**Product**
A battery-powered fixed-wing unmanned aircraft that takes off and lands vertically, with its transport case.

**Who needs it and why**
- Coast guards and forest-fire services search remote ground from clearings and beaches with no runway.
- A crew of four brings the aircraft in a van, flies, changes packs or sensor, and flies again.
- We expect to sell 60 sets a year.

**Flight**
- Payload 1.45 kg, including the camera turret.
- Take-off mass at most 25 kg, the limit of the operators' licence class.
- 1.5 hours at 20 m/s, plus one take-off and one landing.
- Withstands a 10 m/s gust at 25 m/s.
- Span under 6 m.
- 43 V nominal supply, to suit the crews' chargers.

**Camera turret (supplied)**
- Flange 134 mm across, four M3 screws on a 118 mm circle.
- Reaches 102 mm below its mounting face and 34 mm above it. Needs 12 V.
- Must clear level ground by 50 mm when the aircraft stands.
- Crews swap it for other sensors in the field, with the wiring.

**Ground handling**
- Touches down at 1 m/s on grass.
- Packed: at most 2.7 × 0.75 × 0.75 m and 100 kg, carried by four people.
- Ready to fly in 30 minutes. The main joints lie 0.7 to 1.1 m above the ground, and no separate table is carried.
- It must not be possible to fit left and right lift parts the wrong way round.
- The drives can be made dead from outside while the electronics stay on.

**Environment**
- −5 to 40 °C, light rain, wet grass, sun on a parked aircraft.

**Cost**
- At most €20,000 to make a set, without the turret.
- Processes and suppliers are open.

## Design

**1. What 25 kg asks for**

- Hover: 25 × 9.81 = 245 N.
- Gust, with a lift slope of 5.5 per radian and 1.14 m² of wing: 1.225 × 25 × 10 × 5.5 × 1.14 / (2 × 245) = 3.9 g. Relieved by about a quarter, plus level flight, this gives 4 g. I take 4.6 g as the limit load.
- Touchdown at 1 m/s: 12.5 J.

**2. Separate drives for lift and cruise**

Four fixed rotors lift and one pusher drives. The lift motors, controllers and propellers weigh 4 × 0.687 = 2.75 kg and do nothing in cruise.

Tilting the front rotors would save the pusher, but a 31 × 10 inch lift propeller advances only 0.254 m a turn. At 20 m/s it needs 20 / 0.254 × 60 = 4,700 rpm before it pulls at all, and the motor tops out at 3,900. A steeper blade would spoil the hover.

**3. Large, slow lift rotors**

- The centre of mass is estimated 47 mm behind the rotors' middle, so a front rotor lifts 57 N and a rear one 66 N.
- A rear rotor needs about 700 W, or 2.7 N m at 2,500 rpm. The motor is rated 2.6 N m continuous and 5.5 peak. The small excess for a minute or two stays open: the motor's maker has to confirm it at 40 °C, or a larger motor is needed.
- Full power gives 114 N a rotor: 4 × 114 / 245 = 1.86 times the weight.
- Power at a given thrust goes with one over diameter, so 22-inch propellers would need 1.4 times as much.
- The 786 mm discs set the boom length. The rear disc clears the wing by about 36 mm in plan.
- Clockwise and anticlockwise propellers with the same hub could be swapped, which marks and a check before flight don't prevent. So the clockwise ones and their motors have their screws on a 24 mm circle, the others on 20 mm. The motors' feet differ too, with screws on 46 and 50 mm, or the motors could be swapped in turn. That makes two kinds of lift motor and mount to order and stock.

The 28 × 26 mm carbon boom sees 114 N × 590 mm = 67 N m at its sleeve, or 122 MPa. The cable hole near the motor lies where the moment is a quarter of that. The two 18 mm cable holes inside the sleeve cut the tube's strength by about half, so a boom needs a load test.

**4. A wing that splits at the booms**

Span is 5.07 m over the tip lights. Going to 6 m would lower drag but raise the root moment by nearly a fifth.

Two half wings would put the joint at the middle, where lift gives 142 N m for each g. At the booms it gives 58. The outer panels, with their joining tongues, are then 1.91 m long and fit the case.

- **Centre spar:** a two-cell 6061-T6 extrusion with walls of 1.6 to 1.8 mm. The weight of the wing and booms relieves the moment beside the body to an estimated 88 N m per g. 88 × 4.6 / 2,412 mm³ = 168 MPa, against 240 guaranteed yield.
- **Torsion:** one rotor at full power twists the spar by 114 × 0.678 = 77 N m. The closed box takes this at about 17 MPa; an open I-beam would twist far more.
- **Outer spar:** a 7075-T6 I-beam whose root runs on as the tongue into the rear cell, so no separate joiner is needed. Its root sees 58 × 4.6 / 880 mm³ = 303 MPa, against about 460 yield.
- **Boom joint:** two 8 mm dowels, 156 mm apart along the boom, carry this load; the front one takes up to 114 × 778 / 156 = 569 N. One sits in a slot, because the nylon pylon grows more with heat than the aluminium rib. A single pin toward the outer panel lets each boom fit on its own side only.

**5. Skins that the cost aim allows**

Carbon laminate would be lighter, but laying up twelve wing, tail and body shells by hand for each aircraft works against €20,000. I vacuum-form ASA sheet: 1.0 mm on the wing, 0.8 on the tail, 1.2 on the body. Metal spars in the wing and carbon tubes in the tail carry the bending.

The wing skins weigh about 2.2 m² × 1.07 = 2.4 kg. A 0.5 mm laminate would save roughly 0.6 kg. This is the design's main trade-off.

Thin sheet buckles under load and in the sun, so 1.5 mm plywood webs join the skins, 38 mm apart behind the centre spar.

**6. A pusher that reaches below the feet**

The 24-inch propeller keeps the nose free for sensors. At a lift-to-drag ratio of 15 and 75% propeller efficiency it needs 436 W, or about 1.1 N m at 3,800 rpm; the motor is rated 1.5.

Its axis is only 166 mm above the feet, so a propeller that always clears the ground would be 0.33 m across and much less efficient. I keep the large one. The controller parks its blades level for take-off and landing, and a tail leg guards it. A parking fault can cost a propeller. That isn't settled: how the autopilot makes sure that the blades are level before it descends has to be worked out.

**7. Steering with four like servos**

Two ailerons and two V-tail ruddervators steer. At 25 m/s an aileron needs about 0.3 × 383 Pa × 0.037 m² × 0.052 m = 0.22 N m. Arm and horn are both 18 mm long, so the servo gives the same; it is rated 0.5. The surfaces are solid spruce strips, which need no mould.

**8. A body built round packs and wing bolts**

- Two 43 V, 15 Ah packs of 3.1 kg lie ahead of the wing, under a hatch. 18 Ah packs would last 2.1 hours, but their 48 cells of 70 g weigh 0.48 kg a pack more than 60 of 48 g, and would bring the aircraft to 25.6 kg.
- Two milled rails take the wing's four M5 bolts and run back to hold the 50 mm tail boom.
- Guide pins stand 15 mm proud and locate the wing before its plug enters a floating socket.
- The nose is one sintered piece with its own plug, hung on two pins and held by two thumb screws. The 6 mm pins have 6.4 mm bushes: over 25 K the nylon's 144 mm pitch changes by about 0.38 mm.
- A foam strip in a groove in the nose's back seals its seam, which would let rain in if it were plain.
- The body's cut for the wing ends 1.5 mm behind the trailing edge. With the large corner radius of the hatch it would have to run on by 15 mm, open to the sky above the pusher's controller.
- Two sprung 7075 bows carry the four main feet.

**9. Current and cables**

With short peaks of 52 A a rotor, plus 35 A for the pusher:

| Path | Load | Contact |
|---|---|---|
| each pack | 122 A | 150 A peak |
| arming plug | 243 A | 300 A peak |
| each wing's pole | 104 A | 125 A |
| each lift controller | 52 A | 60 A |

Ratings are to be confirmed when ordering. Pulling the arming plug cuts the drives only. Each lift controller sits beside its motor on an aluminium plate in the rotor wash. Leads run behind the spar and down through the pylons. Servo leads have a loop, so a servo comes out with its plug.

**10. A case that is also the stand**

The lid lies upside down on the ground. Four posts bolted in it carry the tray, whose foam holds the body. When the case is shut, the posts reach into the tray. A folding table would be one more thing to carry.

**Making, at 60 a year**

- Shells: vacuum-formed over one tool each, then routed. Each half is free of undercuts.
- Most ribs, and the webs, bulkheads and trays: laser-cut plywood with tabs and slots, so they locate one another.
- Pylons, nose, hatch, tail root and hoods: sintered PA12, without tooling.
- Centre spar: 97 m of extrusion a year, sawn.
- The centre wing's four aluminium ribs, the rails, yokes and motor mounts: milled. Outer spars: routed from plate.
- Case: plywood with ABS facing and aluminium edging.
- Bought: motors, controllers, propellers, servos, carbon tubes, packs, electronics, connectors and case fittings.

**Assembly and service**

1. Build the bulkheads, rails, trays and tail boom into a frame, and close the shells round it.
2. Lower shelf, power board and deck through the wing's opening; they come out the same way.
3. Thread the four aluminium ribs on the centre spar, add webs, plywood ribs and leads, and bond the skins.
4. In the field: centre wing, nose and packs first, so that the aircraft stays on its feet; then booms, tail, outer panels and propellers; arming plug last.

**Check against the brief**

- Take-off mass: **to be tested**. Estimated 24.1 kg with turret. With the full 1.45 kg, 18 Ah packs would give 25.6 kg; the 15 Ah packs save 2 × 0.48 = 0.96 kg, which leaves 24.6 kg and 0.4 kg in hand. Weigh the first one. If it is over 25 kg, 0.5 mm laminate on the wing can save another 0.6 kg.
- Endurance: **to be tested**. Cruise takes 436 / 0.9 + 35 = 519 W with the electronics, and 3 minutes of hover at 3.1 kW take 155 Wh. The two packs hold 1,290 Wh: (1,290 × 0.8 − 155) / 519 = 1.7 h.
- Gust: **to be tested**. Both spars hold by sum; the bonded joints need a proof load.
- Span: **met**, 5.07 m.
- Supply: **met**, 43 V.
- Turret: **met**; its 134 mm flange fits the nose's 136 mm seat, the power board gives its 12 V, and it clears the ground by about 66 mm standing, when the legs have sagged some 3 mm. At the legs' full stroke of 30 mm, about 39 mm is left.
- Sensor swap: **met**, two thumb screws reached through the hatch, and one plug.
- Touchdown: **to be tested**; the bows are laid out for 1.2 m/s.
- Packed size: **met**, about 2.38 × 0.63 × 0.62 m. Packed mass: **met**, 85 kg.
- Joint height: **met**, 0.77 to 0.90 m with the propellers; the case is the stand.
- 30 minutes: **to be tested**; there are 24 field screws.
- Sided lift parts: **met**. The single pin keys the booms. A propeller's screws miss the wrong motor's threads by 2 mm each, and no two screws of a motor's foot fit the wrong mount.
- Drives dead from outside: **met** by the arming plug.
- Temperature: **to be tested**, with packs and drives at −5 and 40 °C, and with the skins' bonds in the sun, where ASA outgrows the aluminium spar by about 0.07 mm per metre and kelvin.
- Light rain: **missed**. Hatch, fairing and nose are sealed, but the seam under the wing and at its trailing edge is plain. Its gap is about 1 mm along most of the body and 4 mm near the leading edge, and the wing's feet pass close inside it. A foam seal that follows this has to be worked out; a spray test has to show that the seals and the unsealed boom joints keep the water out.
- Wet grass: **missed**; wire mesh covers the belly's air inlets, but its two 14 mm outlets have none yet and need it too.
- Cost: **not costed**. Formed skins, laser-cut plywood and untooled nylon parts serve it; lift motors and propellers with screw circles of their own have to be quoted.

To the buyer: the model that follows has no seal in the seam under the wing and no mesh over the belly's air outlets yet. We can't release the aircraft until it has both, the lift motors' rating and the pusher's parking are settled, the first aircraft weighs no more than 25 kg with its full payload, quotes show that a set without the turret costs at most €20,000 and the open tests are passed.

design.py (build123d, millimetres) builds the pieces and their assembly, and ends with product, the parts list, where each made piece names the folder of its shop programs. Its other words: bodies: what moves as one, the first standing still; joins: how the copies of a body hold; joints: a tree, each at 0 in the pose drawn; loops: pins that close a linkage; cables: drawn only; order: each copy with the way it comes from, and how far; show: about six seconds of the product at work; yearly: how many are made in a year; spec: the ratings, loads, sizes and flows of such a product; drives: what moves each axis; tools: tool points with their payload; balances: it walks, flies, swims or balances. Part 1 of 5:

FILE: design.py
"""A lift-plus-cruise unmanned aircraft, assembled on its transport case.

x runs along the right wing, y forward from the case's tail end, z up from the ground.
"""

import functools
import math
from bisect import bisect
from itertools import accumulate

from build123d import *


CUT = Mode.SUBTRACT
SIDES = (1, -1)  # right, left
GLUE = 0.15  # bond line between a skin and what it covers
SEAM = 0.09  # half the bond line between two skins
PLY = 4  # ribs, bulkheads and trays
PLATE = 10  # hard ribs, rails and collar
# Connectors: width, height, length of a half, and how far it enters
POWER_SUB, SIGNAL_SUB, WING_PLUG = (42, 12, 20, 6), (20, 11, 14, 6), (72, 20, 24, 10)  # D-sub shells B and E, and a drawer connector
PACK_PLUG, ARMING_PLUG = (32, 16, 24, 12), (44, 22, 30, 14)  # AS150U and QS10
ESC_PLUG, TAIL_PLUG, SERVO_PLUG = (24, 11, 14, 6), (14, 7, 12, 5), (8, 5, 7, 3)
PACK_FLANGE, ARMING_FLANGE = (6, 4, 42), (10, 5, 56)  # how far behind the mouth, thickness, pitch of the screws

# ---------------------------------------------------------------- wing
# Sections are chains of tangent arcs from the leading edge: (length, radius) in chords.
WING_ARCS = {1: ((0.02, 0.03), (0.035, 0.1), (0.09, 0.3), (0.25, 0.75), (0.68, 5.1)), -1: ((0.018, 0.018), (0.038, 0.1), (0.1216, 0.55), (0.88, 60))}
WING_Y, WING_Z, INCIDENCE = 1680, 867, 6  # the root's leading edge
CHORD, TIP_CHORD = 260, 163
WING_SKIN = 1.0
BOOM_X, PYLON_W = 838, 24
CENTRE_HALF = BOOM_X - PYLON_W / 2
PANEL_SPAN, TIP_CAP, DROOP = 1655, 10, 0.65
PANEL_GAP = 0.3
SPAR_AT = 0.3  # of the chord
SPAR_Y = -SPAR_AT * CHORD
# The centre spar is a torsion box of two cells; the rear one takes the outer spar's tongue
SPAR_BACK, SPAR_KNEE, SPAR_FRONT, SPAR_BOTTOM, SPAR_TOP = -87.6, -70, -34, -7.6, 22
SPAR_SECTION = ((SPAR_BACK, SPAR_BOTTOM), (SPAR_KNEE, SPAR_BOTTOM), (SPAR_FRONT, -9.1), (SPAR_FRONT, 16.5), (SPAR_KNEE, SPAR_TOP), (SPAR_BACK, SPAR_TOP))
SPAR_WALL, SPAR_R, SPAR_Z, CELL_W, CELL_H, CELL_R = 1.6, 2, 7.2, 16, 26, 0.5
JOINER_L, JOINER_PLAY, LOCK_X = 224, 0.4, 84  # the outer spar's tongue and its lock screw
LOCK_AT, LOCK_HOLE = BOOM_X + PYLON_W / 2 - LOCK_X, 5.5
BEAM_W, BEAM_L, BEAM_WEB, BEAM_FLANGE = CELL_W - JOINER_PLAY, 1320, 1.2, (2, 1.2)  # outer I-spar; flanges at root and tip
BEAM_ROOT, BEAM_TIP = (-7.55, 21.4), (-4.9, 13.5)  # its bottom and top
JOINER_BAYS, JOINER_FLANGE, BAY_R = ((-216, -96), (-72, -34)), 4, 4.5
LOOM_Y, POWER_LOOM_Y, LOOM_Z, LOOM_D = -106, -146, 7, 16  # ways of the signal and the power leads
SIGNAL_Y, POWER_Y = -102, -139  # their connectors at the field joints
JOINT_T, JOINT_DEEP, JOINT_BLOCK, JOINT_TO = 6, 16, (-91, -13), -208  # the joint rib's plate, and its block round spar and dowel
SPIGOT_L, SPIGOT_WALL, SPIGOT_FLOOR, SPIGOT_R = 18, 2.5, 8, 4.5  # its spigot in the spar's front cell
SPAR_HALF, TONGUE_WINDOW = CENTRE_HALF - JOINT_DEEP - 0.1, (CELL_W + 2, CELL_H + 0.4)
# A pylon has two dowels toward the centre wing and one pin toward the panel, so that a boom fits on its own side only
DOWELS, DOWEL_D, DOWEL_L, DOWEL_BOSS, REAMED = ((-21, 3.5), (-178, 5.5)), 8, 40, 13, 0.05
DOWEL_FLOAT = 0.8  # the rear dowel's play along the chord, since the nylon pylon grows more with heat than the rib
PANEL_PIN, PANEL_PIN_D, PANEL_PIN_L, PANEL_PIN_PROUD = (-192, 4.5), 6, 32, 12
KEEPER, KEEPER_SLEEVE = (-52, 5.5), (8, 18)  # the screw that keeps a boom on, and its sleeve
CENTRE_RIB_X, HARD_RIB_X = (250, 440, 630), 56
HARD_RIB_SLOT, TOES = (-182, -13), (7, 6.5)  # the slot for its foot, and how far the toes reach round the bolts
PANEL_RIB_X = (PLY / 2, 304, 560, 790, 1026, 1310, 1570)
AILERON_FROM, AILERON_TO, FLAP_CHORD = 310, 1020, 52
AILERON_Z, AILERON_HINGES, AILERON_ROD = 3.7, (-300, -90, 90, 300), 60
AILERON_SECTION = ((-3, 6.2), (-4.5, 6.9), (-FLAP_CHORD, -2.7), (-FLAP_CHORD, -5), (-4.5, -7.4), (-3, -6.6))
COVE_Y = 2.5  # hinge line to the web that carries the hinges
CENTRE_PLAN = (CHORD, CHORD, CENTRE_HALF, 0)  # root chord, tip chord, span, sweep of the leading edge
PANEL_PLAN = (CHORD, TIP_CHORD, PANEL_SPAN, SPAR_AT * (CHORD - TIP_CHORD))
HINGE_SWEEP = math.degrees(math.atan((1 - SPAR_AT) * (CHORD - TIP_CHORD) / PANEL_SPAN))
# Webs join the two skins every 45 or less, so that they neither buckle in flight nor in the sun
WEB_T, WEB_PLAY, WEB_EDGE, WEB_BRIDGE, WEB_PITCH, WEB_NECK = 1.5, 0.3, 5, 14, 60, 8
BESIDE = WEB_T / 2 + GLUE  # from a spar's face to the middle of the web on it
CENTRE_WEBS, CENTRE_WEB_X = (SPAR_FRONT + BESIDE, SPAR_BACK - BESIDE, -127, -165, -203), (HARD_RIB_X + PLATE / 2 + GLUE, 788)
# Rows: share of the chord, offset from it, first and last rib.
PANEL_WEBS = ((0.16, 0, 0, 6), (SPAR_AT, -BEAM_W / 2 - BESIDE, 0, 6), (0.5, 0, 0, 2), (0.5, 0, 3, 6), (0.67, 0, 0, 6), (0.8, 0, 0, 1), (0.8, 0, 4, 6))
LIGHT_Y, LIGHT_Z, LIGHT_D, LIGHT_COLLAR = -52, 4, 20, 5
COMPASS, COMPASS_Y, COMPASS_Z = (18, 30, 6), -96, -1  # in the wing tip, over 1.6 m from the motors' current
PITOT_X, PITOT_Y, PITOT_L = -340, -110, 190
WING_BOLT_Y, WING_BOLT_Z = (1510, 1659), 853  # places and seat of the saddle bolts
GUIDE_Y, GUIDE_D, GUIDE_L, GUIDE_PROUD = 1554, 5, 30, 15  # pins that find the wing before its plug enters
WING_PLUG_Y, WING_PLUG_Z, FUNNEL = 1574, 846, 1.5
GNSS_Y, GNSS_Z, GNSS_D, GNSS_H = 1581, 896, 32, 7  # the satellite antenna, sunk in the back of the hump

# ---------------------------------------------------------------- tail
TAIL_ARCS = dict.fromkeys(SIDES, ((0.016, 0.016), (0.04, 0.11), (0.24, 1.2), (0.75, 5.3)))
TAIL_Y, TAIL_Z, TAIL_DIHEDRAL = 360, 750, 37  # the apex of the V, at the leading edge
TAIL_PLAN = (230, 133, 768, 97)
TAIL_SKIN, TAIL_SEAM, TAIL_CAP = 0.8, 185, 6
RUDDER_FROM, RUDDER_TO, RUDDER_HORN, RUDDER_ROD = 187, 715, 203, 80
RUDDER_HINGES = (250, 460, 670)
RUDDER_SECTION = ((-3, 5.6), (-4.5, 6.3), (-FLAP_CHORD, 1.2), (-FLAP_CHORD, -1.2), (-4.5, -6.3), (-3, -5.6))
TAIL_RIB_X = (TAIL_SEAM + PLY / 2, 370, 550, 720)
TAIL_SPAR_Y, TAIL_SPAR_D, TAIL_SPAR_WALL, TAIL_SPAR_FROM = -123, 10, 1.5, 60
TAIL_LOCK_X, TAIL_LOCK_Z, TAIL_INSERT_Z = 75, -6.5, 5.7  # near the spar's inner end, where it hardly bends
TAIL_PIN_Y, TAIL_PIN_D, TAIL_PIN_IN, TAIL_PLUG_Y = -40, 4, 13, -56
TUBE_D, TUBE_WALL, TUBE_Z, TUBE_FROM, TUBE_TO = 50, 1, 765, 340, 1480  # tail boom
COWL = ((128, 37), (230, 39), (420, 27))  # (y, radius) of the tail root
FIREWALL_Y, FIREWALL_D, FIREWALL_L, FIREWALL_T = 167, 68, 14, 4
# The chin scoop that cools the cruise motor, outside and inside: its arc, and (y, radius) corners
SCOOP = (64, ((215, 30), (215, 51), (172, 51), (136, 36), (136, 30)))
SCOOP_DUCT = (60, ((216, 39.3), (216, 49.5), (172.3, 49.5), (146, 38.5), (146, 30), (165, 30), (165, 38.5)))

# ---------------------------------------------------------------- fuselage
# Rows: y, bottom, top, half width
POD = ((1030, 738, 792, 27, 2), (1150, 735, 798, 32, 2.1), (1290, 727, 818, 54, 2.3), (1420, 719, 841, 77, 2.6), (1560, 714, 876, 91, 2.9), (1700, 712, 893, 95, 3), (1900, 712, 898, 95, 3), (2330, 712, 898, 95, 2.4))
FAIRING = ((1530, 712, 866, 34, 2), (1568, 712, 896, 46, 2), (1600, 712, 903, 54, 2), (1632, 712, 902, 66, 2.1), (1666, 712, 893, 90, 2.8), (1700, 712, 893, 95, 3))  # a low hump on the wing
DOME_Y, NOSE_TIP_Y, NOSE_TIP_Z = 1950, 2325, 812
POD_FROM, NOSE_Y = 1050, 2080
POD_SKIN = 1.2
SHELL = 1.2
SADDLE = ((1420, 836.85), (1684, 854.7))  # (y, z) of the cut under the wing, which ends at the trailing edge
HATCH_FROM, HATCH_TO, HATCH_Z, TRIM_R = 1700, 2066, 851, 10.5
HATCH_GAP, HATCH_RIM_W, HATCH_RIM_T = 0.5, 8, 4
SEAL_IN, SEAL_OUT, SEAL_T, SEAL_SQUEEZE = 5, 6, 4, 1.5
HATCH_SCREW_Y, LUG_Z = (1714, 2054), 878
RING_Y, REAR_FRAME_Y, FRONT_FRAME_Y, STOP_Y = (1150, 1320), 1480, 1688, 1982  # rear faces of the bulkheads
NOSE_FRAME_Y = NOSE_Y - PLY
FLOOR_Z, SHELF_Z, TAB_X, TAB_W = 741, 796, 34, 20
# The rails carry the wing, and sweep down behind it to hold the tail boom in a collar and in the rear yoke
RAIL_Z, RAIL_TOP, RAIL_FROM, RAIL_R = 818, 842, 1368, 4.5
RAIL_PLATE, RAIL_SCREW_Z, LUG_SCREW_Z, COLLAR_SCREW_Z = (30, 44, 3), (824, 836), (778, 790), (770, 782)
KEEL_Z, KEEL_TAB_Z, KEEL_TAB = 717, 729, 14  # two keels under the packs
PACK, PACK_Y, STRAP_Y = (73, 220, 110), 1762, (1810, 1930)
PACK_X = PACK[0] / 2 + 0.2
CLEAT, CLEAT_Y = (120, 20), PACK_Y - PLY - 1
PACK_PLUG_X, PACK_PLUG_Z = 28, 780
BOARD, BOARD_R, BOARD_Y, BOARD_HOLES = (100, 160, 2), 5, 1586, (90, 150)
# Where the leads meet the power board: solder pads for power, jacks (x, y) for signals
POLES, POLE_PITCH, JACK_H = (("red", 1), ("black", -1)), 12, 6
LEAD_HOLE = 4.4  # for 6 and 8 mm2 wire
PACK_PAD_Y, ARM_PAD_X, WING_PAD_X, CRUISE_PAD = 1652, -36, {1: 18, -1: 7}, (6, 1520)
TAIL_JACK, CRUISE_JACK, WING_JACK, PILOT_JACK = (30, 1514), (-17, 1514), (0, 1556), (41, 1624)
RADIO_JACK, NOSE_JACK, LIDAR_JACK = (44, 1590), (-44, 1632), (-44, 1648)
POST_LOW, POST_HIGH = 10, 40  # standoffs under and over the board
BOARD_Z = FLOOR_Z + PLY + POST_LOW
DECK_Z = BOARD_Z + BOARD[2] + POST_HIGH
PILOT_Y, RADIO_Z, LIDAR_Y, LIDAR_Z = 1624, 770, 2022, 716.5
ANTENNA_X, ANTENNA_Y, ANTENNA_Z, ANTENNA_L = 25, 2064, 714, 45
ARM_Y, ARM_Z, ARM_X = 1607, 784, -94  # arming plug
ARM_FRAME, ARM_WINDOW, ARM_SEAT = (88, 42), (68, 26), -89.5  # the frame behind the skin that its socket is screwed to
SIDE_LOOM_X, SIDE_LOOM_Z = 81, 808
VENT_X, VENT_Y, VENT_D, OUTLET = 42, (2020, 2035, 2050), 10, (14, 18, 1340)  # air comes in at the radio, passes packs, board and controller and leaves behind them
NOSE_PIN, NOSE_SCREW, NOSE_PLUG_Z = (72, 822), (52, 848), 820  # (x, z)
NOSE_PIN_D, NOSE_PIN_L, NOSE_PIN_IN, NOSE_BUSH = 6, 40, 14, (12, 24, 26, 3)  # the bush's diameter and length, and its flange's
NOSE_BUSH_BORE = 6.4  # leaves the pins room as the nylon nose grows with heat
NOSE_SEAL = (2, 6, 2)  # the groove for a foam strip in the nose's back: its edges, in from the outside, and its depth
BLANK_SCREWS = ((2150, 847), (2175, 847))  # (y, z) of the screws that shut the fixing holes for a payload bracket
TURRET_Y, TURRET_Z, TURRET_PAD, TURRET_CIRCLE, TILT_DROP = 2165, 770, 136, 118, 60
# Spring legs: thickness, inside radius, slope, flat from the origin, width there and at the toe, height of the top face
BOW, TAIL_LEG = (6, 40, 40, 34, 36, 16, 708), (4, 20, 55, 36, 24, 16, 724)
TOE, TOE_END, TOE_R, FOOT = 20, 14, 6, (40, 10, 14)  # the foot's place on the toe; its diameter, height and stud
BOW_SCREW_X, TAIL_LEG_Y, TAIL_LEG_SCREW = 20, 371, 23
YOKE_Z, YOKE_SCREW, YOKE_TAP = 722, (46, 732), 13
YOKE_T = 15  # the leg yokes' plate, and the diameter of the spacers that carry the bows on its edge
LEG_Y = (REAR_FRAME_Y - YOKE_T / 2, STOP_Y + PLY + YOKE_T / 2)
SCREEN_T, SCREEN_LAP = 0.4, 8  # wire mesh over the inlets
SADDLE_SEAL, FAIRING_WALL, FAIRING_FROM = 6, 4, 1542  # the last is the hump's blunt tail

# ---------------------------------------------------------------- drives
BOOM_D, BOOM_WALL, BOOM_Z = 28, 1, 821
ROTOR_Y = (2280, 992)
SLEEVE_D, SLEEVE_FROM, SLEEVE_TO = 33, 1420, 1690
BOOM_HOLE_D, BOOM_FEED_Y, BOOM_FEED, BOOM_EXIT = 18, 1541, 14, 145  # cable holes
CLOCK_D, CLOCK_Y, MOUNT_PIN_Y = 4, 1620, 19  # pins that clock the boom in its pylon and the mounts on the boom
BOOM_PIN_L, MOUNT_PIN_L = 8, 14
# A motor mount, from the boom's axis under the motor; y points at the wing.
MOUNT_D, MOUNT_NOSE, MOUNT_MOUTH = 33, -12, 25  # the socket, the centre of its round end, and its open end
SEAT_D, SEAT_T, MOUNT_TOP = 60, 3, 22  # the flange that the motor stands on
BOOM_SOCKET, BOOM_END, LEAD_IN = BOOM_D + 0.2, -16, 0.5
MOUNT_POCKET, MOUNT_POCKET_Y = (28, 33, 6.5, 6.5), -3.5  # width, length, radius and depth
HOOD_TIP_Y, HOOD_TIP_R, HOOD_R, HOOD_FROM, HOOD_WALL = 146, 19, 12, 14, 1.2  # the round end's centre and radius, the shoulder's radius, the open end
HOOD_BACK = ((-40, 31), (46, 31), (62, 37), (185, 33))  # (y, z) corners of its back, which starts under the motor's bell
HOOD_BLEND, HOOD_GAP = 35, 0.3
CARRIER_T, CARRIER_Z, CARRIER_NECK, CARRIER_VENT = 2, 16, 24, 28  # the plate under the hood: thickness, underside, half width at the motor
JOGGLE_Y, JOGGLE_SLOPE, JOGGLE_R = 33, 30, 2  # its step down from the motor's seat
MOTOR_Z = MOUNT_TOP + CARRIER_T
LIFT_ESC, LIFT_ESC_Y, LIFT_ESC_SCREWS = (28, 56, 12), 89, (20, 34)  # a lift motor's controller
ESC, ESC_SCREWS = (34, 100, 15), (26, 84)  # the cruise motor's
LIFT_MOTOR = (80, 42, 60, 50, 12, 21)  # bell, height, base, bolt circle, bearing 6801
CLOCKWISE_MOTOR = (80, 42, 60, 46, 12, 21)  # the same for the clockwise rotors; it fits its own mounts and propellers only
LIFT_MOTORS = (LIFT_MOTOR, CLOCKWISE_MOTOR, CLOCKWISE_MOTOR, LIFT_MOTOR)  # front and rear on the right, then on the left
CRUISE_MOTOR = (60, 46, 50, 30, 8, 16)  # the same, bearing 688
MOTOR_ANGLES = {LIFT_MOTOR: ((30, 150, 210, 330), 0), CLOCKWISE_MOTOR: ((25, 155, 205, 335), 0), CRUISE_MOTOR: ((0, 90, 180, 270), 45)}  # of the base's screws, and of its first vent
PROP_CIRCLE, PROP_PILOT, PROP_HUB, PROP_PLATE = 20, 10, 10, 4
PROP_CIRCLES = {LIFT_MOTOR: PROP_CIRCLE, CLOCKWISE_MOTOR: 24, CRUISE_MOTOR: PROP_CIRCLE}
PUSHER_LUG_D, PUSHER_LUG_H, PUSHER_LUG_R, PUSHER_LUG_TURN = 35, 18, 5, 35  # two lugs on its hub: across both, height, edge, and turn from the blades
PUSHER_KEY = (PROP_PILOT - 0.2, 32, 8)  # on the cruise motor's bell, between those lugs
# Blade rows: radius, chord, thickness, angle.
LIFT_BLADE = ((14, 28, 9, 0), (55, 56, 8, 18), (100, 79, 7, 22), (150, 73, 6, 17), (200, 63, 5, 13), (250, 54, 4, 10), (298, 45, 3, 9), (346, 36, 2.5, 8), (393, 24, 2, 7))
PUSHER_BLADE = ((12, 26, 9, 0), (52, 35, 8, 28), (95, 49, 6, 31), (137, 51, 5, 25), (180, 45, 4.5, 20), (222, 37, 4, 16), (264, 26, 3, 14), (305, 11, 2, 12))
PUSHER_STOW = 14  # the controller parks the blades level for take-off and landing; in the tray they are turned by hand to clear its walls
ARM_L, ARM_T, BALL_W, EYE_L = 18, 3, 5, 16  # servo arm and horn, ball link
SERVO_LUG_X, SERVO_LUG_Y, SERVO_LUG_PITCH = -22, -8, 38
SERVO_BAY, SERVO_BAY_X, COVER_Z = (47, 52), -17.5, -10
HORN_PEGS = (-10, -20)

# ---------------------------------------------------------------- case
CASE_W, CASE_L, LID_H, TRAY_Z, TRAY_H = 620, 2370, 395, 590, 210
EDGE, EDGE_T, RIM_H = 25, 1.5, 24
FACING, PANEL_T = 1, 6
WALL_IN = EDGE_T + FACING + PANEL_T  # outside to the inner face of a wall
RIM_W = WALL_IN + EDGE_T + 0.5
LATCH_W, LATCH_H, CATCH_H, LATCH_PITCH, DISH_RIM = 127, 112, 66, 709, 15
LATCH_PIVOT = (0, -62, -1)  # from the middle of its dish's rim
LATCH_SWING = (62, 32, 48, 40, 40, 40, 40, 40, 38, 40)  # how far each open lever stands out from its wall: right side, left side, ends
LEVER_W, LEVER_L, LEVER_T, WING_KEY = 40, 54, 1.5, (54, 30, 36)  # the butterfly's width and height, and its place on the lever
HASP_W, HASP_SLOT, HASP_FLAT, HASP_R, HASP_BEND, HASP_HOOK = 30, 8, (12, 64), 36, 42, 8
HANDLE_W, HANDLE_H = 162, 112
HANDLE_X = {"side": 712, "end": 186}
HANDLE_Z = {"lid": 182, "tray": 112}
BOX_H = {"lid": LID_H, "tray": TRAY_H}
WALL_L = {"side": CASE_L, "end": CASE_W}
LATCH_X = {"side": [(k - 1.5) * LATCH_PITCH for k in range(4)], "end": [0]}
CLIP_X, CLIP_RIVET = (-590, 0, 590), 42
CORNER_RIVETS, BRACE_RIVETS = ((40, 40),), ((34, 32), (48, 32))  # from the upright edge, and from the bottom or the rim
RIM_RIVET = 18
POST, POST_WALL, POST_R, POST_IN = 38, 3, 4, 19
POST_BOLT = POST_IN + POST / 2
POST_BOLT_Z = {"end": (95, 290), "side": (185,)}
PAD_R, PAD_SINK, SOCKET_PLAY = 6, 9, 1.5
PAD, PAD_T, PAD_SOCKET, PAD_SCREWS = 90, 16, 10, ((74, 38), (38, 74))  # seats of the posts under the tray
CORD_Y, CORD_Z = (1020, 1350), 288
CASE_FLOOR = TRAY_Z + WALL_IN
FOAM_X, FOAM_TOP, FOAM_T = CASE_W / 2 - WALL_IN - 3, 795, 50
PIER_H = FOAM_TOP - FOAM_T - CASE_FLOOR
PIER, PIER_Y = (190, 50), (250, 700, 1150, 1600, 2250)  # blocks under the bed
# The bed's inner edge (x, y), round tail, boom, pod, legs and arming plug; it ends short of the posts, which enter the tray when the case is shut
BED = (
    (115, 135), (115, 370), (45, 400), (45, 1100), (85, 1350), (98, 1435), (230, 1435), (230, 1510), (102, 1510),
    (102, 1570), (175, 1570), (175, 1645), (102, 1645), (102, 1955), (230, 1955), (230, 2035), (102, 2035), (102, 2305),
)
TAIL_BLOCK, TAIL_BLOCK_Y, TAIL_BLOCK_TOP, NOTCH = (500, 65), 15, 935, (80, 55)
RACK_Y = 390
# Foam racks, whose two slots take the tail planes: inner x, width, length, top.
RACKS = {"left wall": (-108, -32, 998, 921), "left rib": (-52, -30, 470, 915), "right rib": (52, 30, 330, 900), "right wall": (108, 32, 998, 895)}
CHOCK_X, CHOCK_Y, CHOCK = 110, 1740, (105, 135, 143, 12, 108)  # width, length, height, step in and up
SPARE_Y, SPARE_Z = 42, 944  # the spare pusher is laid out on the tail block; it travels lengthwise in the lid's racks
# Three racks in the lid, in which the cords tie the rest down. Seats: x, width, and height of the floor
LID_RACK_Y, LID_RACK_H = (865, 1185, 1505), 100
LID_SEATS = {"outer panels, on edge": (262, 36, 20), "booms": (185, 28, 66), "centre wing, flat": (0, 262, 75), "propellers, under it": (0, 180, 30)}
CRADLE_Y, CRADLE_T = (600, 1780), 50


# ================================================================ helpers
def spot(place, x=0, y=0, z=0):
    return tuple((place * Pos(x, y, z)).position)


def way(place, x, y, z):
    return tuple(Vector(spot(place, x, y, z)) - place.position)


def other(place, flat="x"):
    """The same place on the left side, for a piece that is symmetric across its own axis `flat`."""
    plane, flip = Plane(place), lambda v, sign=1: Vector(-v.X, v.Y, v.Z) * sign
    return Plane(flip(plane.origin), flip(plane.x_dir, -1 if flat == "x" else 1), flip(plane.z_dir, -1 if flat == "z" else 1)).location


def both(places, flat="x"):
    """Places on the right, then the same on the left."""
    places = [places] if isinstance(places, Location) else list(places)
    return places + [other(place, flat) for place in places]


def aim(point, direction):
    """A place whose z points along direction."""
    return Plane(point, z_dir=direction).location


def grid(across, along):
    return [(i * across / 2, k * along / 2) for i in SIDES for k in SIDES]


def circle(diameter, count, start=0):
    return [(diameter / 2 * math.cos(a), diameter / 2 * math.sin(a)) for a in (math.radians(start + 360 * k / count) for k in range(count))]


def block(x0, x1, y0, y1, z0, z1, mode=Mode.ADD):
    with Locations(((x0 + x1) / 2, (y0 + y1) / 2, (z0 + z1) / 2)):
        Box(abs(x1 - x0), abs(y1 - y0), abs(z1 - z0), mode=mode)


def boss(diameter, start, end, mode=Mode.ADD):
    run = Vector(end) - Vector(start)
    with Locations(aim(start, run)):
        Cylinder(diameter / 2, run.length, align=(Align.CENTER, Align.CENTER, Align.MIN), mode=mode)


def bore(diameter, start, end):
    boss(diameter, start, end, CUT)


def turned(profile, mode=Mode.ADD):
    """Revolves (radius, z) points about z."""
    with BuildSketch(Plane.XZ) as sketch:
        Polygon(*profile, align=None)
    revolve(sketch.sketch, Axis.Z, mode=mode)


def outline(points, mode=Mode.ADD):
    add(Face(Wire.make_polygon([(*p, 0) for p in points])), mode=mode)


def pair(x, *rest):
    return [(x, *rest), (-x, *rest)]


def mirrored(piece):
    with BuildPart() as part:
        add(piece)
        mirror(about=Plane.YZ, mode=Mode.REPLACE)
    return part.part


# ---------------------------------------------------------------- aerofoil bodies
def half_foil(arcs, plan, side, inset, x0, x1, seam=0, short=0):
    """The upper (1) or lower (-1) half of a lifting surface from x0 to x1, inset from its outside. Each arc is a strip of a cone."""
    chord, tip, span, sweep = plan
    along = Vector(span, -sweep, 0)
    shrink, along = (chord - tip) / along.length, along.normalized()
    nose, out, strips = Vector(), Vector(0, 0, 1).cross(along), []
    for length, radius in arcs[side]:
        axis = Axis(nose - out * radius * chord, (along + out * radius * shrink) * side)
        turn = math.degrees(length / radius * math.hypot(1, radius * shrink))
        a, b, deep = x0 - 60, x1 + 60, min(radius, 0.2)
        corners = ((a, inset), (b, inset), (b, deep * (chord - shrink * b)), (a, deep * (chord - shrink * a)))
        strips.append(Solid.revolve(Face(Wire.make_polygon([nose + along * t - out * d for t, d in corners])), turn, axis))
        nose, along, out = (v.rotate(Axis((0, 0, 0), axis.direction), turn) for v in (nose - axis.position, along, out))
        nose += axis.position
    edge = lambda x: trailing_edge(plan, x) + inset * math.sqrt(2) + short
    ends = [Wire.make_polygon([(x, 20, side * seam), (x, edge(x) + seam, side * seam), (x, edge(x) + 50, side * 50), (x, 20, side * 50)]) for x in (x0, x1)]
    return (strips[0].fuse(*strips[1:]) & Solid.make_loft(ends, True)).solid()


def foil(arcs, plan, inset, x0, x1):
    return half_foil(arcs, plan, 1, inset, x0, x1).fuse(half_foil(arcs, plan, -1, inset, x0, x1)).solid()


def trailing_edge(plan, x):
    chord, tip, span, sweep = plan
    return -chord + (chord - tip - sweep) * x / span


def chord_at(plan, x):
    return plan[0] - (plan[0] - plan[1]) * x / plan[2]


def surface_z(arcs, plan, side, x, y):
    """The height of the outside over the chord plane."""
    chord = chord_at(plan, x)
    back, u, z, slope = 1 - (y - trailing_edge(plan, x)) / chord, 0, 0, 0
    for length, radius in arcs[side]:
        end = min(slope + length / radius, math.acos(max(math.cos(slope) - (back - u) / radius, -1)))
        u, z, slope = u + radius * (math.cos(slope) - math.cos(end)), z + radius * (math.sin(end) - math.sin(slope)), end
    return side * z * chord


# ---------------------------------------------------------------- fuselage bodies
def pod_row(y, inset=0, rows=POD):
    """Bottom, top, half width and fullness at y, on curves through the rows that never overshoot them."""
    k = min(max(bisect([r[0] for r in rows], y) - 1, 0), len(rows) - 2)
    rates = [[(v - u) / (b[0] - a[0]) for u, v in zip(a, b)] for a, b in zip(rows, rows[1:])]
    slopes = [rates[0], *([2 * p * q / (p + q) if p * q > 0 else 0 for p, q in zip(a, b)] for a, b in zip(rates, rates[1:])), rates[-1]]
    h = rows[k + 1][0] - rows[k][0]
    t = (y - rows[k][0]) / h
    _, z0, z1, half, full = ((1 + 2 * t) * (1 - t) ** 2 * a + t * (1 - t) ** 2 * h * p + t * t * (3 - 2 * t) * b + t * t * (t - 1) * h * q for a, b, p, q in zip(rows[k], rows[k + 1], slopes[k], slopes[k + 1]))
    dome = (1 - (max(y - DOME_Y, 0) / (NOSE_TIP_Y - inset - DOME_Y)) ** 3) ** (1 / 2.2)
    return NOSE_TIP_Z + (z0 + inset - NOSE_TIP_Z) * dome, NOSE_TIP_Z + (z1 - inset - NOSE_TIP_Z) * dome, (half - inset) * dome, full


def pod_curve(y, side, inset=0, rows=POD):
    """One side of the section at y, from keel to spine, with draft from the middle plane."""
    z0, z1, half, full = pod_row(y, inset, rows)
    lean, turns = 0.026 * half, [k * math.pi / 400 for k in range(401)]
    rise = [math.sin(t) ** (2 / full) if 0 < k < 400 else 0 for k, t in enumerate(turns)]
    fine = [Vector(side * half * r, y, (z0 + z1) / 2 - ((z1 - z0) / 2 - lean * r) * math.copysign(abs(math.cos(t)) ** (2 / full), math.cos(t))) for t, r in zip(turns, rise)]
    run = [0, *accumulate((b - a).length for a, b in zip(fine, fine[1:]))]
    spots = [(bisect(run, s := run[-1] * k / 12) - 1, s) for k in range(1, 12)]
    points = [fine[0], *(fine[i] + (fine[i + 1] - fine[i]) * ((s - run[i]) / (run[i + 1] - run[i])) for i, s in spots), fine[-1]]
    ways = [Vector(sign * side * half, 0, lean).normalized() * (run[-1] / 12) for sign in SIDES]
    return Edge.make_spline(points, ways, parameters=list(range(13)), scale=False)


def pod_section(y, inset=0, rows=POD):
    return Wire([pod_curve(y, side, inset, rows) for side in SIDES])


def steps(y0, y1, count):
    return [y0 + (y1 - y0) * k / count for k in range(count + 1)]


def pod_body(y0, y1, inset=0, rows=POD):
    return Solid.make_loft([pod_section(y, inset, rows) for y in steps(y0, y1, max(round((y1 - y0) / 40), 8))])


def nose_body(y0, inset=0):
    return Solid.make_loft([pod_section(y0 + (NOSE_TIP_Y - inset - y0) * math.sin(math.radians(a)), inset) for a in steps(0, 87, 16)])


# ================================================================ places
WING = Pos(0, WING_Y, WING_Z) * Rot(INCIDENCE, 0, 0)
PANEL = WING * Pos(CENTRE_HALF + PYLON_W + PANEL_GAP, 0, 0) * Rot(0, DROOP, 0)
TAIL = Pos(0, TAIL_Y, TAIL_Z) * Rot(0, -TAIL_DIHEDRAL, 0)
AILERON_X, AILERON_L = (AILERON_FROM + AILERON_TO) / 2, AILERON_TO - AILERON_FROM
AILERON = Pos(AILERON_X, trailing_edge(PANEL_PLAN, AILERON_X) + FLAP_CHORD, AILERON_Z) * Rot(0, 0, HINGE_SWEEP)  # on the panel
AILERON_SERVO = AILERON * Pos(0, AILERON_ROD, 0)
RUDDER = Pos(0, trailing_edge(TAIL_PLAN, 0) + FLAP_CHORD, 0)  # on the tail
RUDDER_SERVO = RUDDER * Pos(RUDDER_HORN, RUDDER_ROD, 0) * Rot(0, 0, 180)
SERVOS = (PANEL * AILERON_SERVO, TAIL * RUDDER_SERVO)
ROD_Y = (-AILERON_ROD, RUDDER_ROD)  # the horn, seen from the servo
MOUNTS = both([Pos(BOOM_X, ROTOR_Y[0], BOOM_Z) * Rot(0, 0, 180), Pos(BOOM_X, ROTOR_Y[1], BOOM_Z)])
MOTORS = [mount * Pos(0, 0, MOTOR_Z) for mount in MOUNTS]
HUBS = [motor * Pos(0, 0, LIFT_MOTOR[1]) for motor in MOTORS]
FIREWALL = Pos(0, FIREWALL_Y, TUBE_Z) * Rot(-90, 0, 0)  # z forward
CRUISE = FIREWALL * Rot(180, 0, 0)
CRUISE_ROTOR = CRUISE * Rot(0, 0, -PUSHER_STOW - PUSHER_LUG_TURN)
PUSHER_HUB = CRUISE_ROTOR * Pos(0, 0, CRUISE_MOTOR[1] + PUSHER_LUG_H + PROP_HUB)  # x through its lugs
PUSHER = PUSHER_HUB * Rot(0, 0, 90 + PUSHER_LUG_TURN) * Rot(180, 0, 0)
TURRET = Pos(0, TURRET_Y, TURRET_Z)
BOWS = [Pos(0, y, BOW[-1]) for y in LEG_Y]
TAIL_LEG_SEAT = Pos(0, TAIL_LEG_Y, TAIL_LEG[-1]) * Rot(0, 0, -90)  # x aft
BOXES = {"lid": Pos(0, CASE_L / 2, 0), "tray": Pos(0, CASE_L / 2, TRAY_Z)}
# On a wall x runs along it, y up to the rim and z outward.
WALLS = {box: {kind: [base * Rot(0, 0, turn + half) * Pos(0, -depth / 2, 0) * Rot(90, 0, 0) for half in (0, 180)] for kind, turn, depth in (("side", 90, CASE_W), ("end", 0, CASE_L))} for box, base in BOXES.items()}
# At a corner x and y run inward along its two walls.
CORNERS = {box: [base * Pos(i * CASE_W / 2, k * CASE_L / 2, 0) * Rot(0, 0, 90 * n) for n, (i, k) in enumerate(((-1, -1), (1, -1), (1, 1), (-1, 1)))] for box, base in BOXES.items()}


# ================================================================ wing
def skin(arcs, plan, wall, side, x0, x1):
    with BuildPart() as part:
        add(half_foil(arcs, plan, side, 0, x0, x1, SEAM))
        add(half_foil(arcs, plan, side, wall, x0 - 5, x1 + 5), mode=CUT)
    return part.part


def openings(windows):
    """Cuts rounded windows (place, width, length, radius) through a skin."""
    for place, width, length, radius in windows:
        with BuildSketch(Plane(place)) as window:
            RectangleRounded(width, length, radius)
        extrude(window.sketch, 60, both=True, mode=CUT)


def servo_window(servo):
    return servo * Pos(SERVO_BAY_X, SERVO_LUG_Y, 0), *SERVO_BAY, 3


def centre_windows(side):
    """The lower skin's windows for the wing plug and the hard ribs' feet"""
    slots = [(Pos(x, sum(HARD_RIB_SLOT) / 2, 0), PLATE + 0.6, HARD_RIB_SLOT[1] - HARD_RIB_SLOT[0], 2.2) for x, in pair(HARD_RIB_X)]
    return [(Pos(0, LOOM_Y - 1, 0), WING_PLUG[0] + 6, WING_PLUG[1] + 6, 3), *slots] * (side < 0)


def centre_holes(side):
    """Diameter, start and direction of the holes for bolts, locks, pitot and antenna lead"""
    back = WING.inverse()
    if side > 0:
        spots = [(11, i * HARD_RIB_X, y) for i in SIDES for y in WING_BOLT_Y] + [(6, 0, WING_PLUG_Y)]
        return [(d, spot(back, x, y, 895), way(back, 0, 0, -1)) for d, x, y in spots]
    return [(d, (x, y, -30), (0, 0, 1)) for d, x, y in ((11, LOCK_AT, SPAR_Y), (11, -LOCK_AT, SPAR_Y), (9, PITOT_X, PITOT_Y))]


def drilled(holes, depth=40):
    for diameter, start, direction in holes:
        bore(diameter, start, Vector(start) + Vector(direction) * depth)


def make_centre_skin(side):
    with BuildPart() as part:
        add(skin(WING_ARCS, CENTRE_PLAN, WING_SKIN, side, SEAM - CENTRE_HALF, CENTRE_HALF - SEAM))
        openings(centre_windows(side))
        drilled(centre_holes(side))
    return part.part


def panel_windows(side):
    return [(AILERON * Pos(0, -50, 0), AILERON_L + 3, 100, 2.5)] + [servo_window(AILERON_SERVO)] * (side < 0)


def make_panel_skin(side, hand=1):
    with BuildPart() as part:
        add(skin(WING_ARCS, PANEL_PLAN, WING_SKIN, side, SEAM, PANEL_SPAN - SEAM))
        openings(panel_windows(side))
    return part.part if hand > 0 else mirrored(part.part)


def spar_section(grown=0):
    with BuildSketch() as sketch:
        outline(SPAR_SECTION)
        fillet(sketch.vertices().filter_by(lambda v: abs(v.X - SPAR_KNEE) > 1), SPAR_R)
        if grown:
            offset(amount=grown, kind=Kind.INTERSECTION)
    return sketch.sketch


def front_cell(inset=0, radius=1):
    with BuildSketch() as sketch:
        outline(SPAR_SECTION[1:5])
        offset(amount=-SPAR_WALL - inset, kind=Kind.INTERSECTION)
        fillet(sketch.vertices(), radius)
    return sketch.sketch


def make_centre_spar():
    with BuildPart() as part:
        extrude(Plane.YZ * spar_section(), SPAR_HALF, both=True)
        extrude(Plane.YZ * front_cell(), SPAR_HALF, both=True, mode=CUT)
        with BuildSketch(Plane.YZ):
            with Locations((SPAR_Y, SPAR_Z)):
                RectangleRounded(CELL_W, CELL_H, CELL_R)
        extrude(amount=SPAR_HALF, both=True, mode=CUT)
        for side in SIDES:
            bore(LOCK_HOLE, (side * LOCK_AT, SPAR_Y, -CELL_H), (side * LOCK_AT, SPAR_Y, 0))
    return part.part


def beam_z(x):
    """Bottom and top of the outer spar."""
    return [a + (b - a) * x / BEAM_L for a, b in zip(BEAM_ROOT, BEAM_TIP)]


JOINER = Rot(0, -DROOP, 0) * Pos(-PANEL_GAP, 0, SPAR_Z)  # the tongue's axis, on the panel
JOINER_H = CELL_H - JOINER_PLAY


def beam_bays():
    """The pockets in both sides of the outer spar, as (x, z) corners."""
    inner, (root, tip) = JOINER_H / 2 - JOINER_FLANGE, BEAM_FLANGE
    bays = [[spot(JOINER, x, 0, z)[::2] for x, z in ((x0, -inner), (x1, -inner), (x1, inner), (x0, inner))] for x0, x1 in JOINER_BAYS]
    (a0, a1), (b0, b1) = beam_z(30), beam_z(BEAM_L - 10)
    return bays + [[(30, a0 + root), (BEAM_L - 10, b0 + tip), (BEAM_L - 10, b1 - tip), (30, a1 - root)]]


def make_panel_spar():
    """An I-beam whose root runs on as the wing joiner."""
    half, lead = JOINER_H / 2, 2
    tongue = [spot(JOINER, x, 0, z)[::2] for x, z in ((0, half), (3 * lead - JOINER_L, half), (-JOINER_L, half - lead), (-JOINER_L, lead - half), (3 * lead - JOINER_L, -half), (0, -half))]
    with BuildPart() as part:
        with BuildSketch(Plane.XZ):
            outline(tongue + [(20, beam_z(20)[0]), (BEAM_L, BEAM_TIP[0]), (BEAM_L, BEAM_TIP[1]), (20, beam_z(20)[1])])
        extrude(amount=BEAM_W / 2, both=True)
        for side in SIDES:
            with BuildSketch(Plane.XZ.offset(side * BEAM_WEB / 2)) as bays:
                for bay in beam_bays():
                    outline(bay)
                fillet(bays.vertices(), BAY_R)
            extrude(amount=side * BEAM_W, dir=(0, -1, 0), mode=CUT)
        bore(5, spot(JOINER, -LOCK_X, 0, -CELL_H), spot(JOINER, -LOCK_X, 0, CELL_H))  # M5
    return part.part


def rib_blank(arcs, plan, wall, x, rear, thickness=PLY):
    """A plate that fits inside the skins at x, back to y = rear; its middle plane is x = 0."""
    with BuildPart() as part:
        face = foil(arcs, plan, wall + GLUE, x, x + thickness / 2).faces().sort_by(Axis.X)[-1]
        extrude(face.moved(Pos(-x, 0, 0)), thickness, dir=(-1, 0, 0))
        block(-20, 20, rear, -400, -40, 40, CUT)
    return part.part


def rib_hole(diameter, y, z):
    bore(diameter, (-30, y, z), (30, y, z))


def rib_window(width, height, y, z, radius=2):
    with BuildSketch(Plane.YZ) as window:
        with Locations((y, z)):
            RectangleRounded(width, height, radius)
    extrude(window.sketch, 16.5, both=True, mode=CUT)


def plug_hole(size, y):
    rib_window(size[0] + 0.2, size[1] + 0.2, y, LOOM_Z, 2.1)


# Each web: plan, share of the chord and offset from it, its ends, and the ribs that cross it.
WEBS = {f"Centre web {letter}": (CENTRE_PLAN, 0, y, *CENTRE_WEB_X, CENTRE_RIB_X * (y < SPAR_BACK)) for letter, y in zip("ABCDE", CENTRE_WEBS)} | {
    f"Panel web {letter}": (PANEL_PLAN, share, shift, PANEL_RIB_X[a] + PLY / 2 + GLUE, PANEL_RIB_X[b] - PLY / 2 - GLUE, PANEL_RIB_X[a + 1 : b])
    for letter, (share, shift, a, b) in zip("ABCDEFG", PANEL_WEBS)
}


def web_y(name, x):
    plan, share, shift, *_ = WEBS[name]
    return trailing_edge(plan, x) + (1 - share) * chord_at(plan, x) + shift


def web_z(name, x):
    """Bottom and top of a web at x."""
    edges = []
    for side in (-1, 1):
        a, b = (side * surface_z(WING_ARCS, WEBS[name][0], side, x, web_y(name, x) + k * WEB_T / 2) for k in SIDES)
        edges.append(side * (min(a, b) - (WING_SKIN + GLUE) * math.hypot(1, (a - b) / WEB_T)))
    return edges


def halving_z(name, x):
    """Where a web's slot ends and the rib's begins; the rib keeps half of the depth or more."""
    low, high = web_z(name, x)
    return min((low + high) / 2, low + WEB_NECK)


def web_place(name):
    return Pos(0, web_y(name, 0), 0) * Rot(0, 0, math.degrees(math.atan(web_y(name, 1) - web_y(name, 0))))


def make_web(name):
    """Stands between the skins, halved with the ribs that cross it; its middle plane is y = 0."""
    *_, x0, x1, ribs = WEBS[name]
    stations, stretch = (x0, *ribs, x1), math.hypot(1, web_y(name, 1) - web_y(name, 0))
    with BuildPart() as part:
        with BuildSketch(Plane.XZ):
            outline([(x * stretch, web_z(name, x)[k]) for k, row in enumerate((stations, stations[::-1])) for x in row])
            for x in ribs:
                with Locations((x * stretch, halving_z(name, x))):
                    Rectangle(PLY + WEB_PLAY, 40, align=(Align.CENTER, Align.MIN), mode=CUT)
            for a, b in zip(stations, stations[1:]):
                stops = steps(a + WEB_BRIDGE / 2, b - WEB_BRIDGE / 2, round((b - a) / WEB_PITCH))
                for start, end in zip(stops, stops[1:]):
                    low, high = web_z(name, (start + end) / 2)
                    if high - low > 3 * WEB_EDGE:
                        with Locations(((start + end) / 2 * stretch, (low + high) / 2)):
                            SlotOverall(end - start - WEB_BRIDGE, round(high - low - 2 * WEB_EDGE), mode=CUT)
        extrude(amount=WEB_T / 2, both=True)
    return part.part


def web_slots(plan, x):
    """Cuts a rib's halvings for the webs."""
    for name, (own, *_, ribs) in WEBS.items():
        if own == plan and x in ribs:
            y, half = web_y(name, x), (WEB_T + WEB_PLAY) / 2
            block(-20, 20, y - half, y + half, -30, halving_z(name, x) + 0.1, CUT)

def make_centre_rib():
    """From the spar aft."""
    with BuildPart() as part:
        add(rib_blank(WING_ARCS, CENTRE_PLAN, WING_SKIN, 0, 22 - CHORD))
        block(-20, 20, SPAR_BACK - 0.05, 20, -40, 40, CUT)
        web_slots(CENTRE_PLAN, CENTRE_RIB_X[0])
        for y in (LOOM_Y, POWER_LOOM_Y):
            rib_hole(LOOM_D, y, LOOM_Z)
    return part.part


def make_joint_rib(hand=1):
    """Takes a boom's dowels in a reamed bore and a slot, and passes their moment into the spar by a spigot; its outer face is x = 0."""
    with BuildPart() as part:
        with Locations((-JOINT_DEEP / 2, 0, 0)):
            add(rib_blank(WING_ARCS, CENTRE_PLAN, WING_SKIN, 0, JOINT_TO, JOINT_DEEP))
        for y, beyond in zip(JOINT_BLOCK, (-CHORD, 10)):
            block(-40, -JOINT_T, y, beyond, -40, 40, CUT)
        boss(DOWEL_BOSS, (0, *DOWELS[1]), (-JOINT_DEEP, *DOWELS[1]))
        rib_window(*TONGUE_WINDOW, SPAR_Y, SPAR_Z)
        plug_hole(SIGNAL_SUB, SIGNAL_Y)
        plug_hole(POWER_SUB, POWER_Y)
        extrude(Plane.YZ.offset(-JOINT_DEEP) * front_cell(0.1), SPIGOT_L, dir=(-1, 0, 0))
        extrude(Plane.YZ.offset(-SPIGOT_FLOOR) * front_cell(SPIGOT_WALL, SPIGOT_R), 40, dir=(-1, 0, 0), mode=CUT)
        rib_hole(DOWEL_D + REAMED, *DOWELS[0])
        with BuildSketch(Plane.YZ):
            with Locations(DOWELS[1]):
                SlotCenterToCenter(DOWEL_FLOAT, DOWEL_D + REAMED)
        extrude(amount=-JOINT_DEEP, mode=CUT)
        rib_hole(5, *KEEPER)  # M5
    return part.part if hand > 0 else mirrored(part.part)


# Diameter, start, direction and depth of a hard rib's holes for the two bolts and the guide pin.
HARD_RIB_HOLES = [
    (d, spot(WING.inverse(), 0, y, RAIL_TOP), way(WING.inverse(), 0, 0, 1), depth)
    for d, y, depth in (*((5.5, y, WING_BOLT_Z - RAIL_TOP + 3) for y in WING_BOLT_Y), (GUIDE_D + 0.2, GUIDE_Y, GUIDE_PROUD + 3))
]


def make_hard_rib():
    """A closed ring round the spar; its foot passes through the skin, and its toes are bolted to the rail."""
    (y0, y1), (out, inward) = WING_BOLT_Y, TOES
    corners = [(y0 - out, RAIL_TOP), (y1 + out, RAIL_TOP), (y1 + out, WING_BOLT_Z), (y1 - inward, WING_BOLT_Z), (y1 - inward, 900), (y0 + inward, 900), (y0 + inward, WING_BOLT_Z), (y0 - out, WING_BOLT_Z)]
    with BuildPart() as part:
        add(rib_blank(WING_ARCS, CENTRE_PLAN, WING_SKIN, 0, 22 - CHORD, PLATE))
        block(-PLATE / 2, PLATE / 2, *HARD_RIB_SLOT, -40, 0)
        with BuildSketch(Plane.YZ) as sketch:
            outline([spot(WING.inverse(), 0, y, z)[1:] for y, z in corners])
            fillet(sketch.vertices(), 2.1)
        extrude(amount=PLATE, both=True, mode=Mode.INTERSECT)
        extrude(Plane.YZ * spar_section(0.1), PLATE, both=True, mode=CUT)
        for y in (LOOM_Y, POWER_LOOM_Y):
            rib_hole(LOOM_D, y, LOOM_Z)
        for *hole, depth in HARD_RIB_HOLES:
            drilled([hole], depth)
    return part.part


ROOT_RIB_HOLES = ((14, -24, 4), (20, -52, 7), (18, -128, 7.5), (14, -152, 6.5), (10, -172, 5.5))  # diameter, y and z of its lightening holes


def make_panel_rib(number):
    x = PANEL_RIB_X[number]
    hinge_y = trailing_edge(PANEL_PLAN, x) + FLAP_CHORD
    with BuildPart() as part:
        add(rib_blank(WING_ARCS, PANEL_PLAN, WING_SKIN, x, hinge_y + COVE_Y + PLY + GLUE if AILERON_FROM < x < AILERON_TO else hinge_y - 30))
        if x < BEAM_L:
            block(-20, 20, SPAR_Y - BEAM_W / 2 - 0.1, SPAR_Y + BEAM_W / 2 + 0.1, -30, beam_z(max(x, 20))[1] + 0.1, CUT)
        web_slots(PANEL_PLAN, x)
        if number == 0:
            plug_hole(SIGNAL_SUB, SIGNAL_Y)
            rib_hole(PANEL_PIN_D + 2 * REAMED, *PANEL_PIN)
            for hole in ROOT_RIB_HOLES:
                rib_hole(*hole)
        else:
            rib_hole(9, LOOM_Y + 7, 5.5)
    return part.part


def cove(arcs, plan, wall, hinge, x0, x1, pins):
    """The web that closes the skins ahead of a control surface and carries its hinges; its middle plane is y = 0."""
    def edge(x, side):
        px, py, pz = spot(hinge, x, COVE_Y, 0)
        return x, surface_z(arcs, plan, side, px, py) - side * (wall + GLUE) - pz

    with BuildPart() as part:
        with BuildSketch(Plane.XZ):
            outline([edge(x0, -1), edge(x1, -1), edge(x1, 1), edge(x0, 1)])
            with Locations(*[(x, 0) for x in pins]):
                Circle(2.05, mode=CUT)
        extrude(amount=PLY / 2, both=True)
    return part.part


def make_aileron_web():
    return cove(WING_ARCS, PANEL_PLAN, WING_SKIN, AILERON, -AILERON_L / 2, AILERON_L / 2, AILERON_HINGES)


def surface_holes(hinges, horn, peg_depth):
    """Diameter, start, direction and depth of the holes for hinge shanks and horn pegs."""
    return [(4.1, (x, -3, 0), (0, -1, 0), 16) for x in hinges] + [(3.1, (horn, y, -8), (0, 0, 1), peg_depth) for y in HORN_PEGS]


AILERON_HOLES = surface_holes(AILERON_HINGES, 0, 9)
RUDDER_HOLES = surface_holes(RUDDER_HINGES, RUDDER_HORN, 16)


def control_surface(section, x0, x1, holes):
    with BuildPart() as part:
        with BuildSketch(Plane.YZ.offset(x0)):
            outline(section)
        extrude(amount=x1 - x0, dir=(1, 0, 0))
        for *hole, depth in holes:
            drilled([hole], depth)
    return part.part


def make_aileron():
    return control_surface(AILERON_SECTION, -AILERON_L / 2, AILERON_L / 2, AILERON_HOLES)


def tip_cap(arcs, plan, wall, x, length):
    """A cap with a plug that is bonded between the skins."""
    with BuildPart() as part:
        add(foil(arcs, plan, wall + GLUE, x - 14, x + 1))
        block(x - 20, x + 5, trailing_edge(plan, x) + 22, -400, -40, 40, CUT)
        add(foil(arcs, plan, 0, x, x + length))
        with BuildSketch(Plane.XY):
            with Locations((x + length - 20, -plan[3] - plan[1] / 2)):
                Rectangle(60, plan[1] + 40)
                RectangleRounded(40, plan[1] + 2, length, mode=CUT)
            with Locations((x, 0)):
                Rectangle(100, 1000, align=(Align.MAX, Align.CENTER), mode=CUT)
        extrude(amount=40, both=True, mode=CUT)
    return part.part


def make_wing_tip(hand=1):
    with BuildPart() as part:
        add(tip_cap(WING_ARCS, PANEL_PLAN, WING_SKIN, PANEL_SPAN, TIP_CAP))
        bore(8.1, (PANEL_SPAN - 20, LIGHT_Y, LIGHT_Z), (PANEL_SPAN + 20, LIGHT_Y, LIGHT_Z))
        block(PANEL_SPAN - 20, PANEL_SPAN + 6, -125, -66, COMPASS_Z, 8, CUT)
    return part.part if hand > 0 else mirrored(part.part)


def make_fairing():
    """A low hump that blends the pod's back into the wing, with a seat for the satellite antenna."""
    end = SADDLE[1][0] - 0.4
    with BuildPart() as part:
        add(pod_body(FAIRING[0][0], end, 0, FAIRING))
        with BuildPart(mode=CUT):
            add(pod_body(FAIRING[1][0], end - FAIRING_WALL, 2 * SHELL, FAIRING))
            block(8 - HARD_RIB_X, HARD_RIB_X - 8, FAIRING[0][0], end, WING_Z - 20, 920, Mode.INTERSECT)  # solid feet round the front bolts
            bore(GNSS_D + 5, (0, GNSS_Y, GNSS_Z - 2), (0, GNSS_Y, 920))
        bore(GNSS_D + 1, (0, GNSS_Y, GNSS_Z), (0, GNSS_Y, 920))
        block(-150, 150, FAIRING[0][0], FAIRING_FROM, 700, 920, CUT)
        add(half_foil(WING_ARCS, CENTRE_PLAN, 1, -GLUE, -150, 150).moved(WING), mode=CUT)
        with Locations(WING):
            block(-150, 150, -300, 100, -200, 0.5, CUT)
        for side in SIDES:
            bore(11, (side * HARD_RIB_X, WING_BOLT_Y[1], 860), (side * HARD_RIB_X, WING_BOLT_Y[1], 910))
        bore(6, (0, WING_PLUG_Y, 860), (0, WING_PLUG_Y, 910))
    return part.part
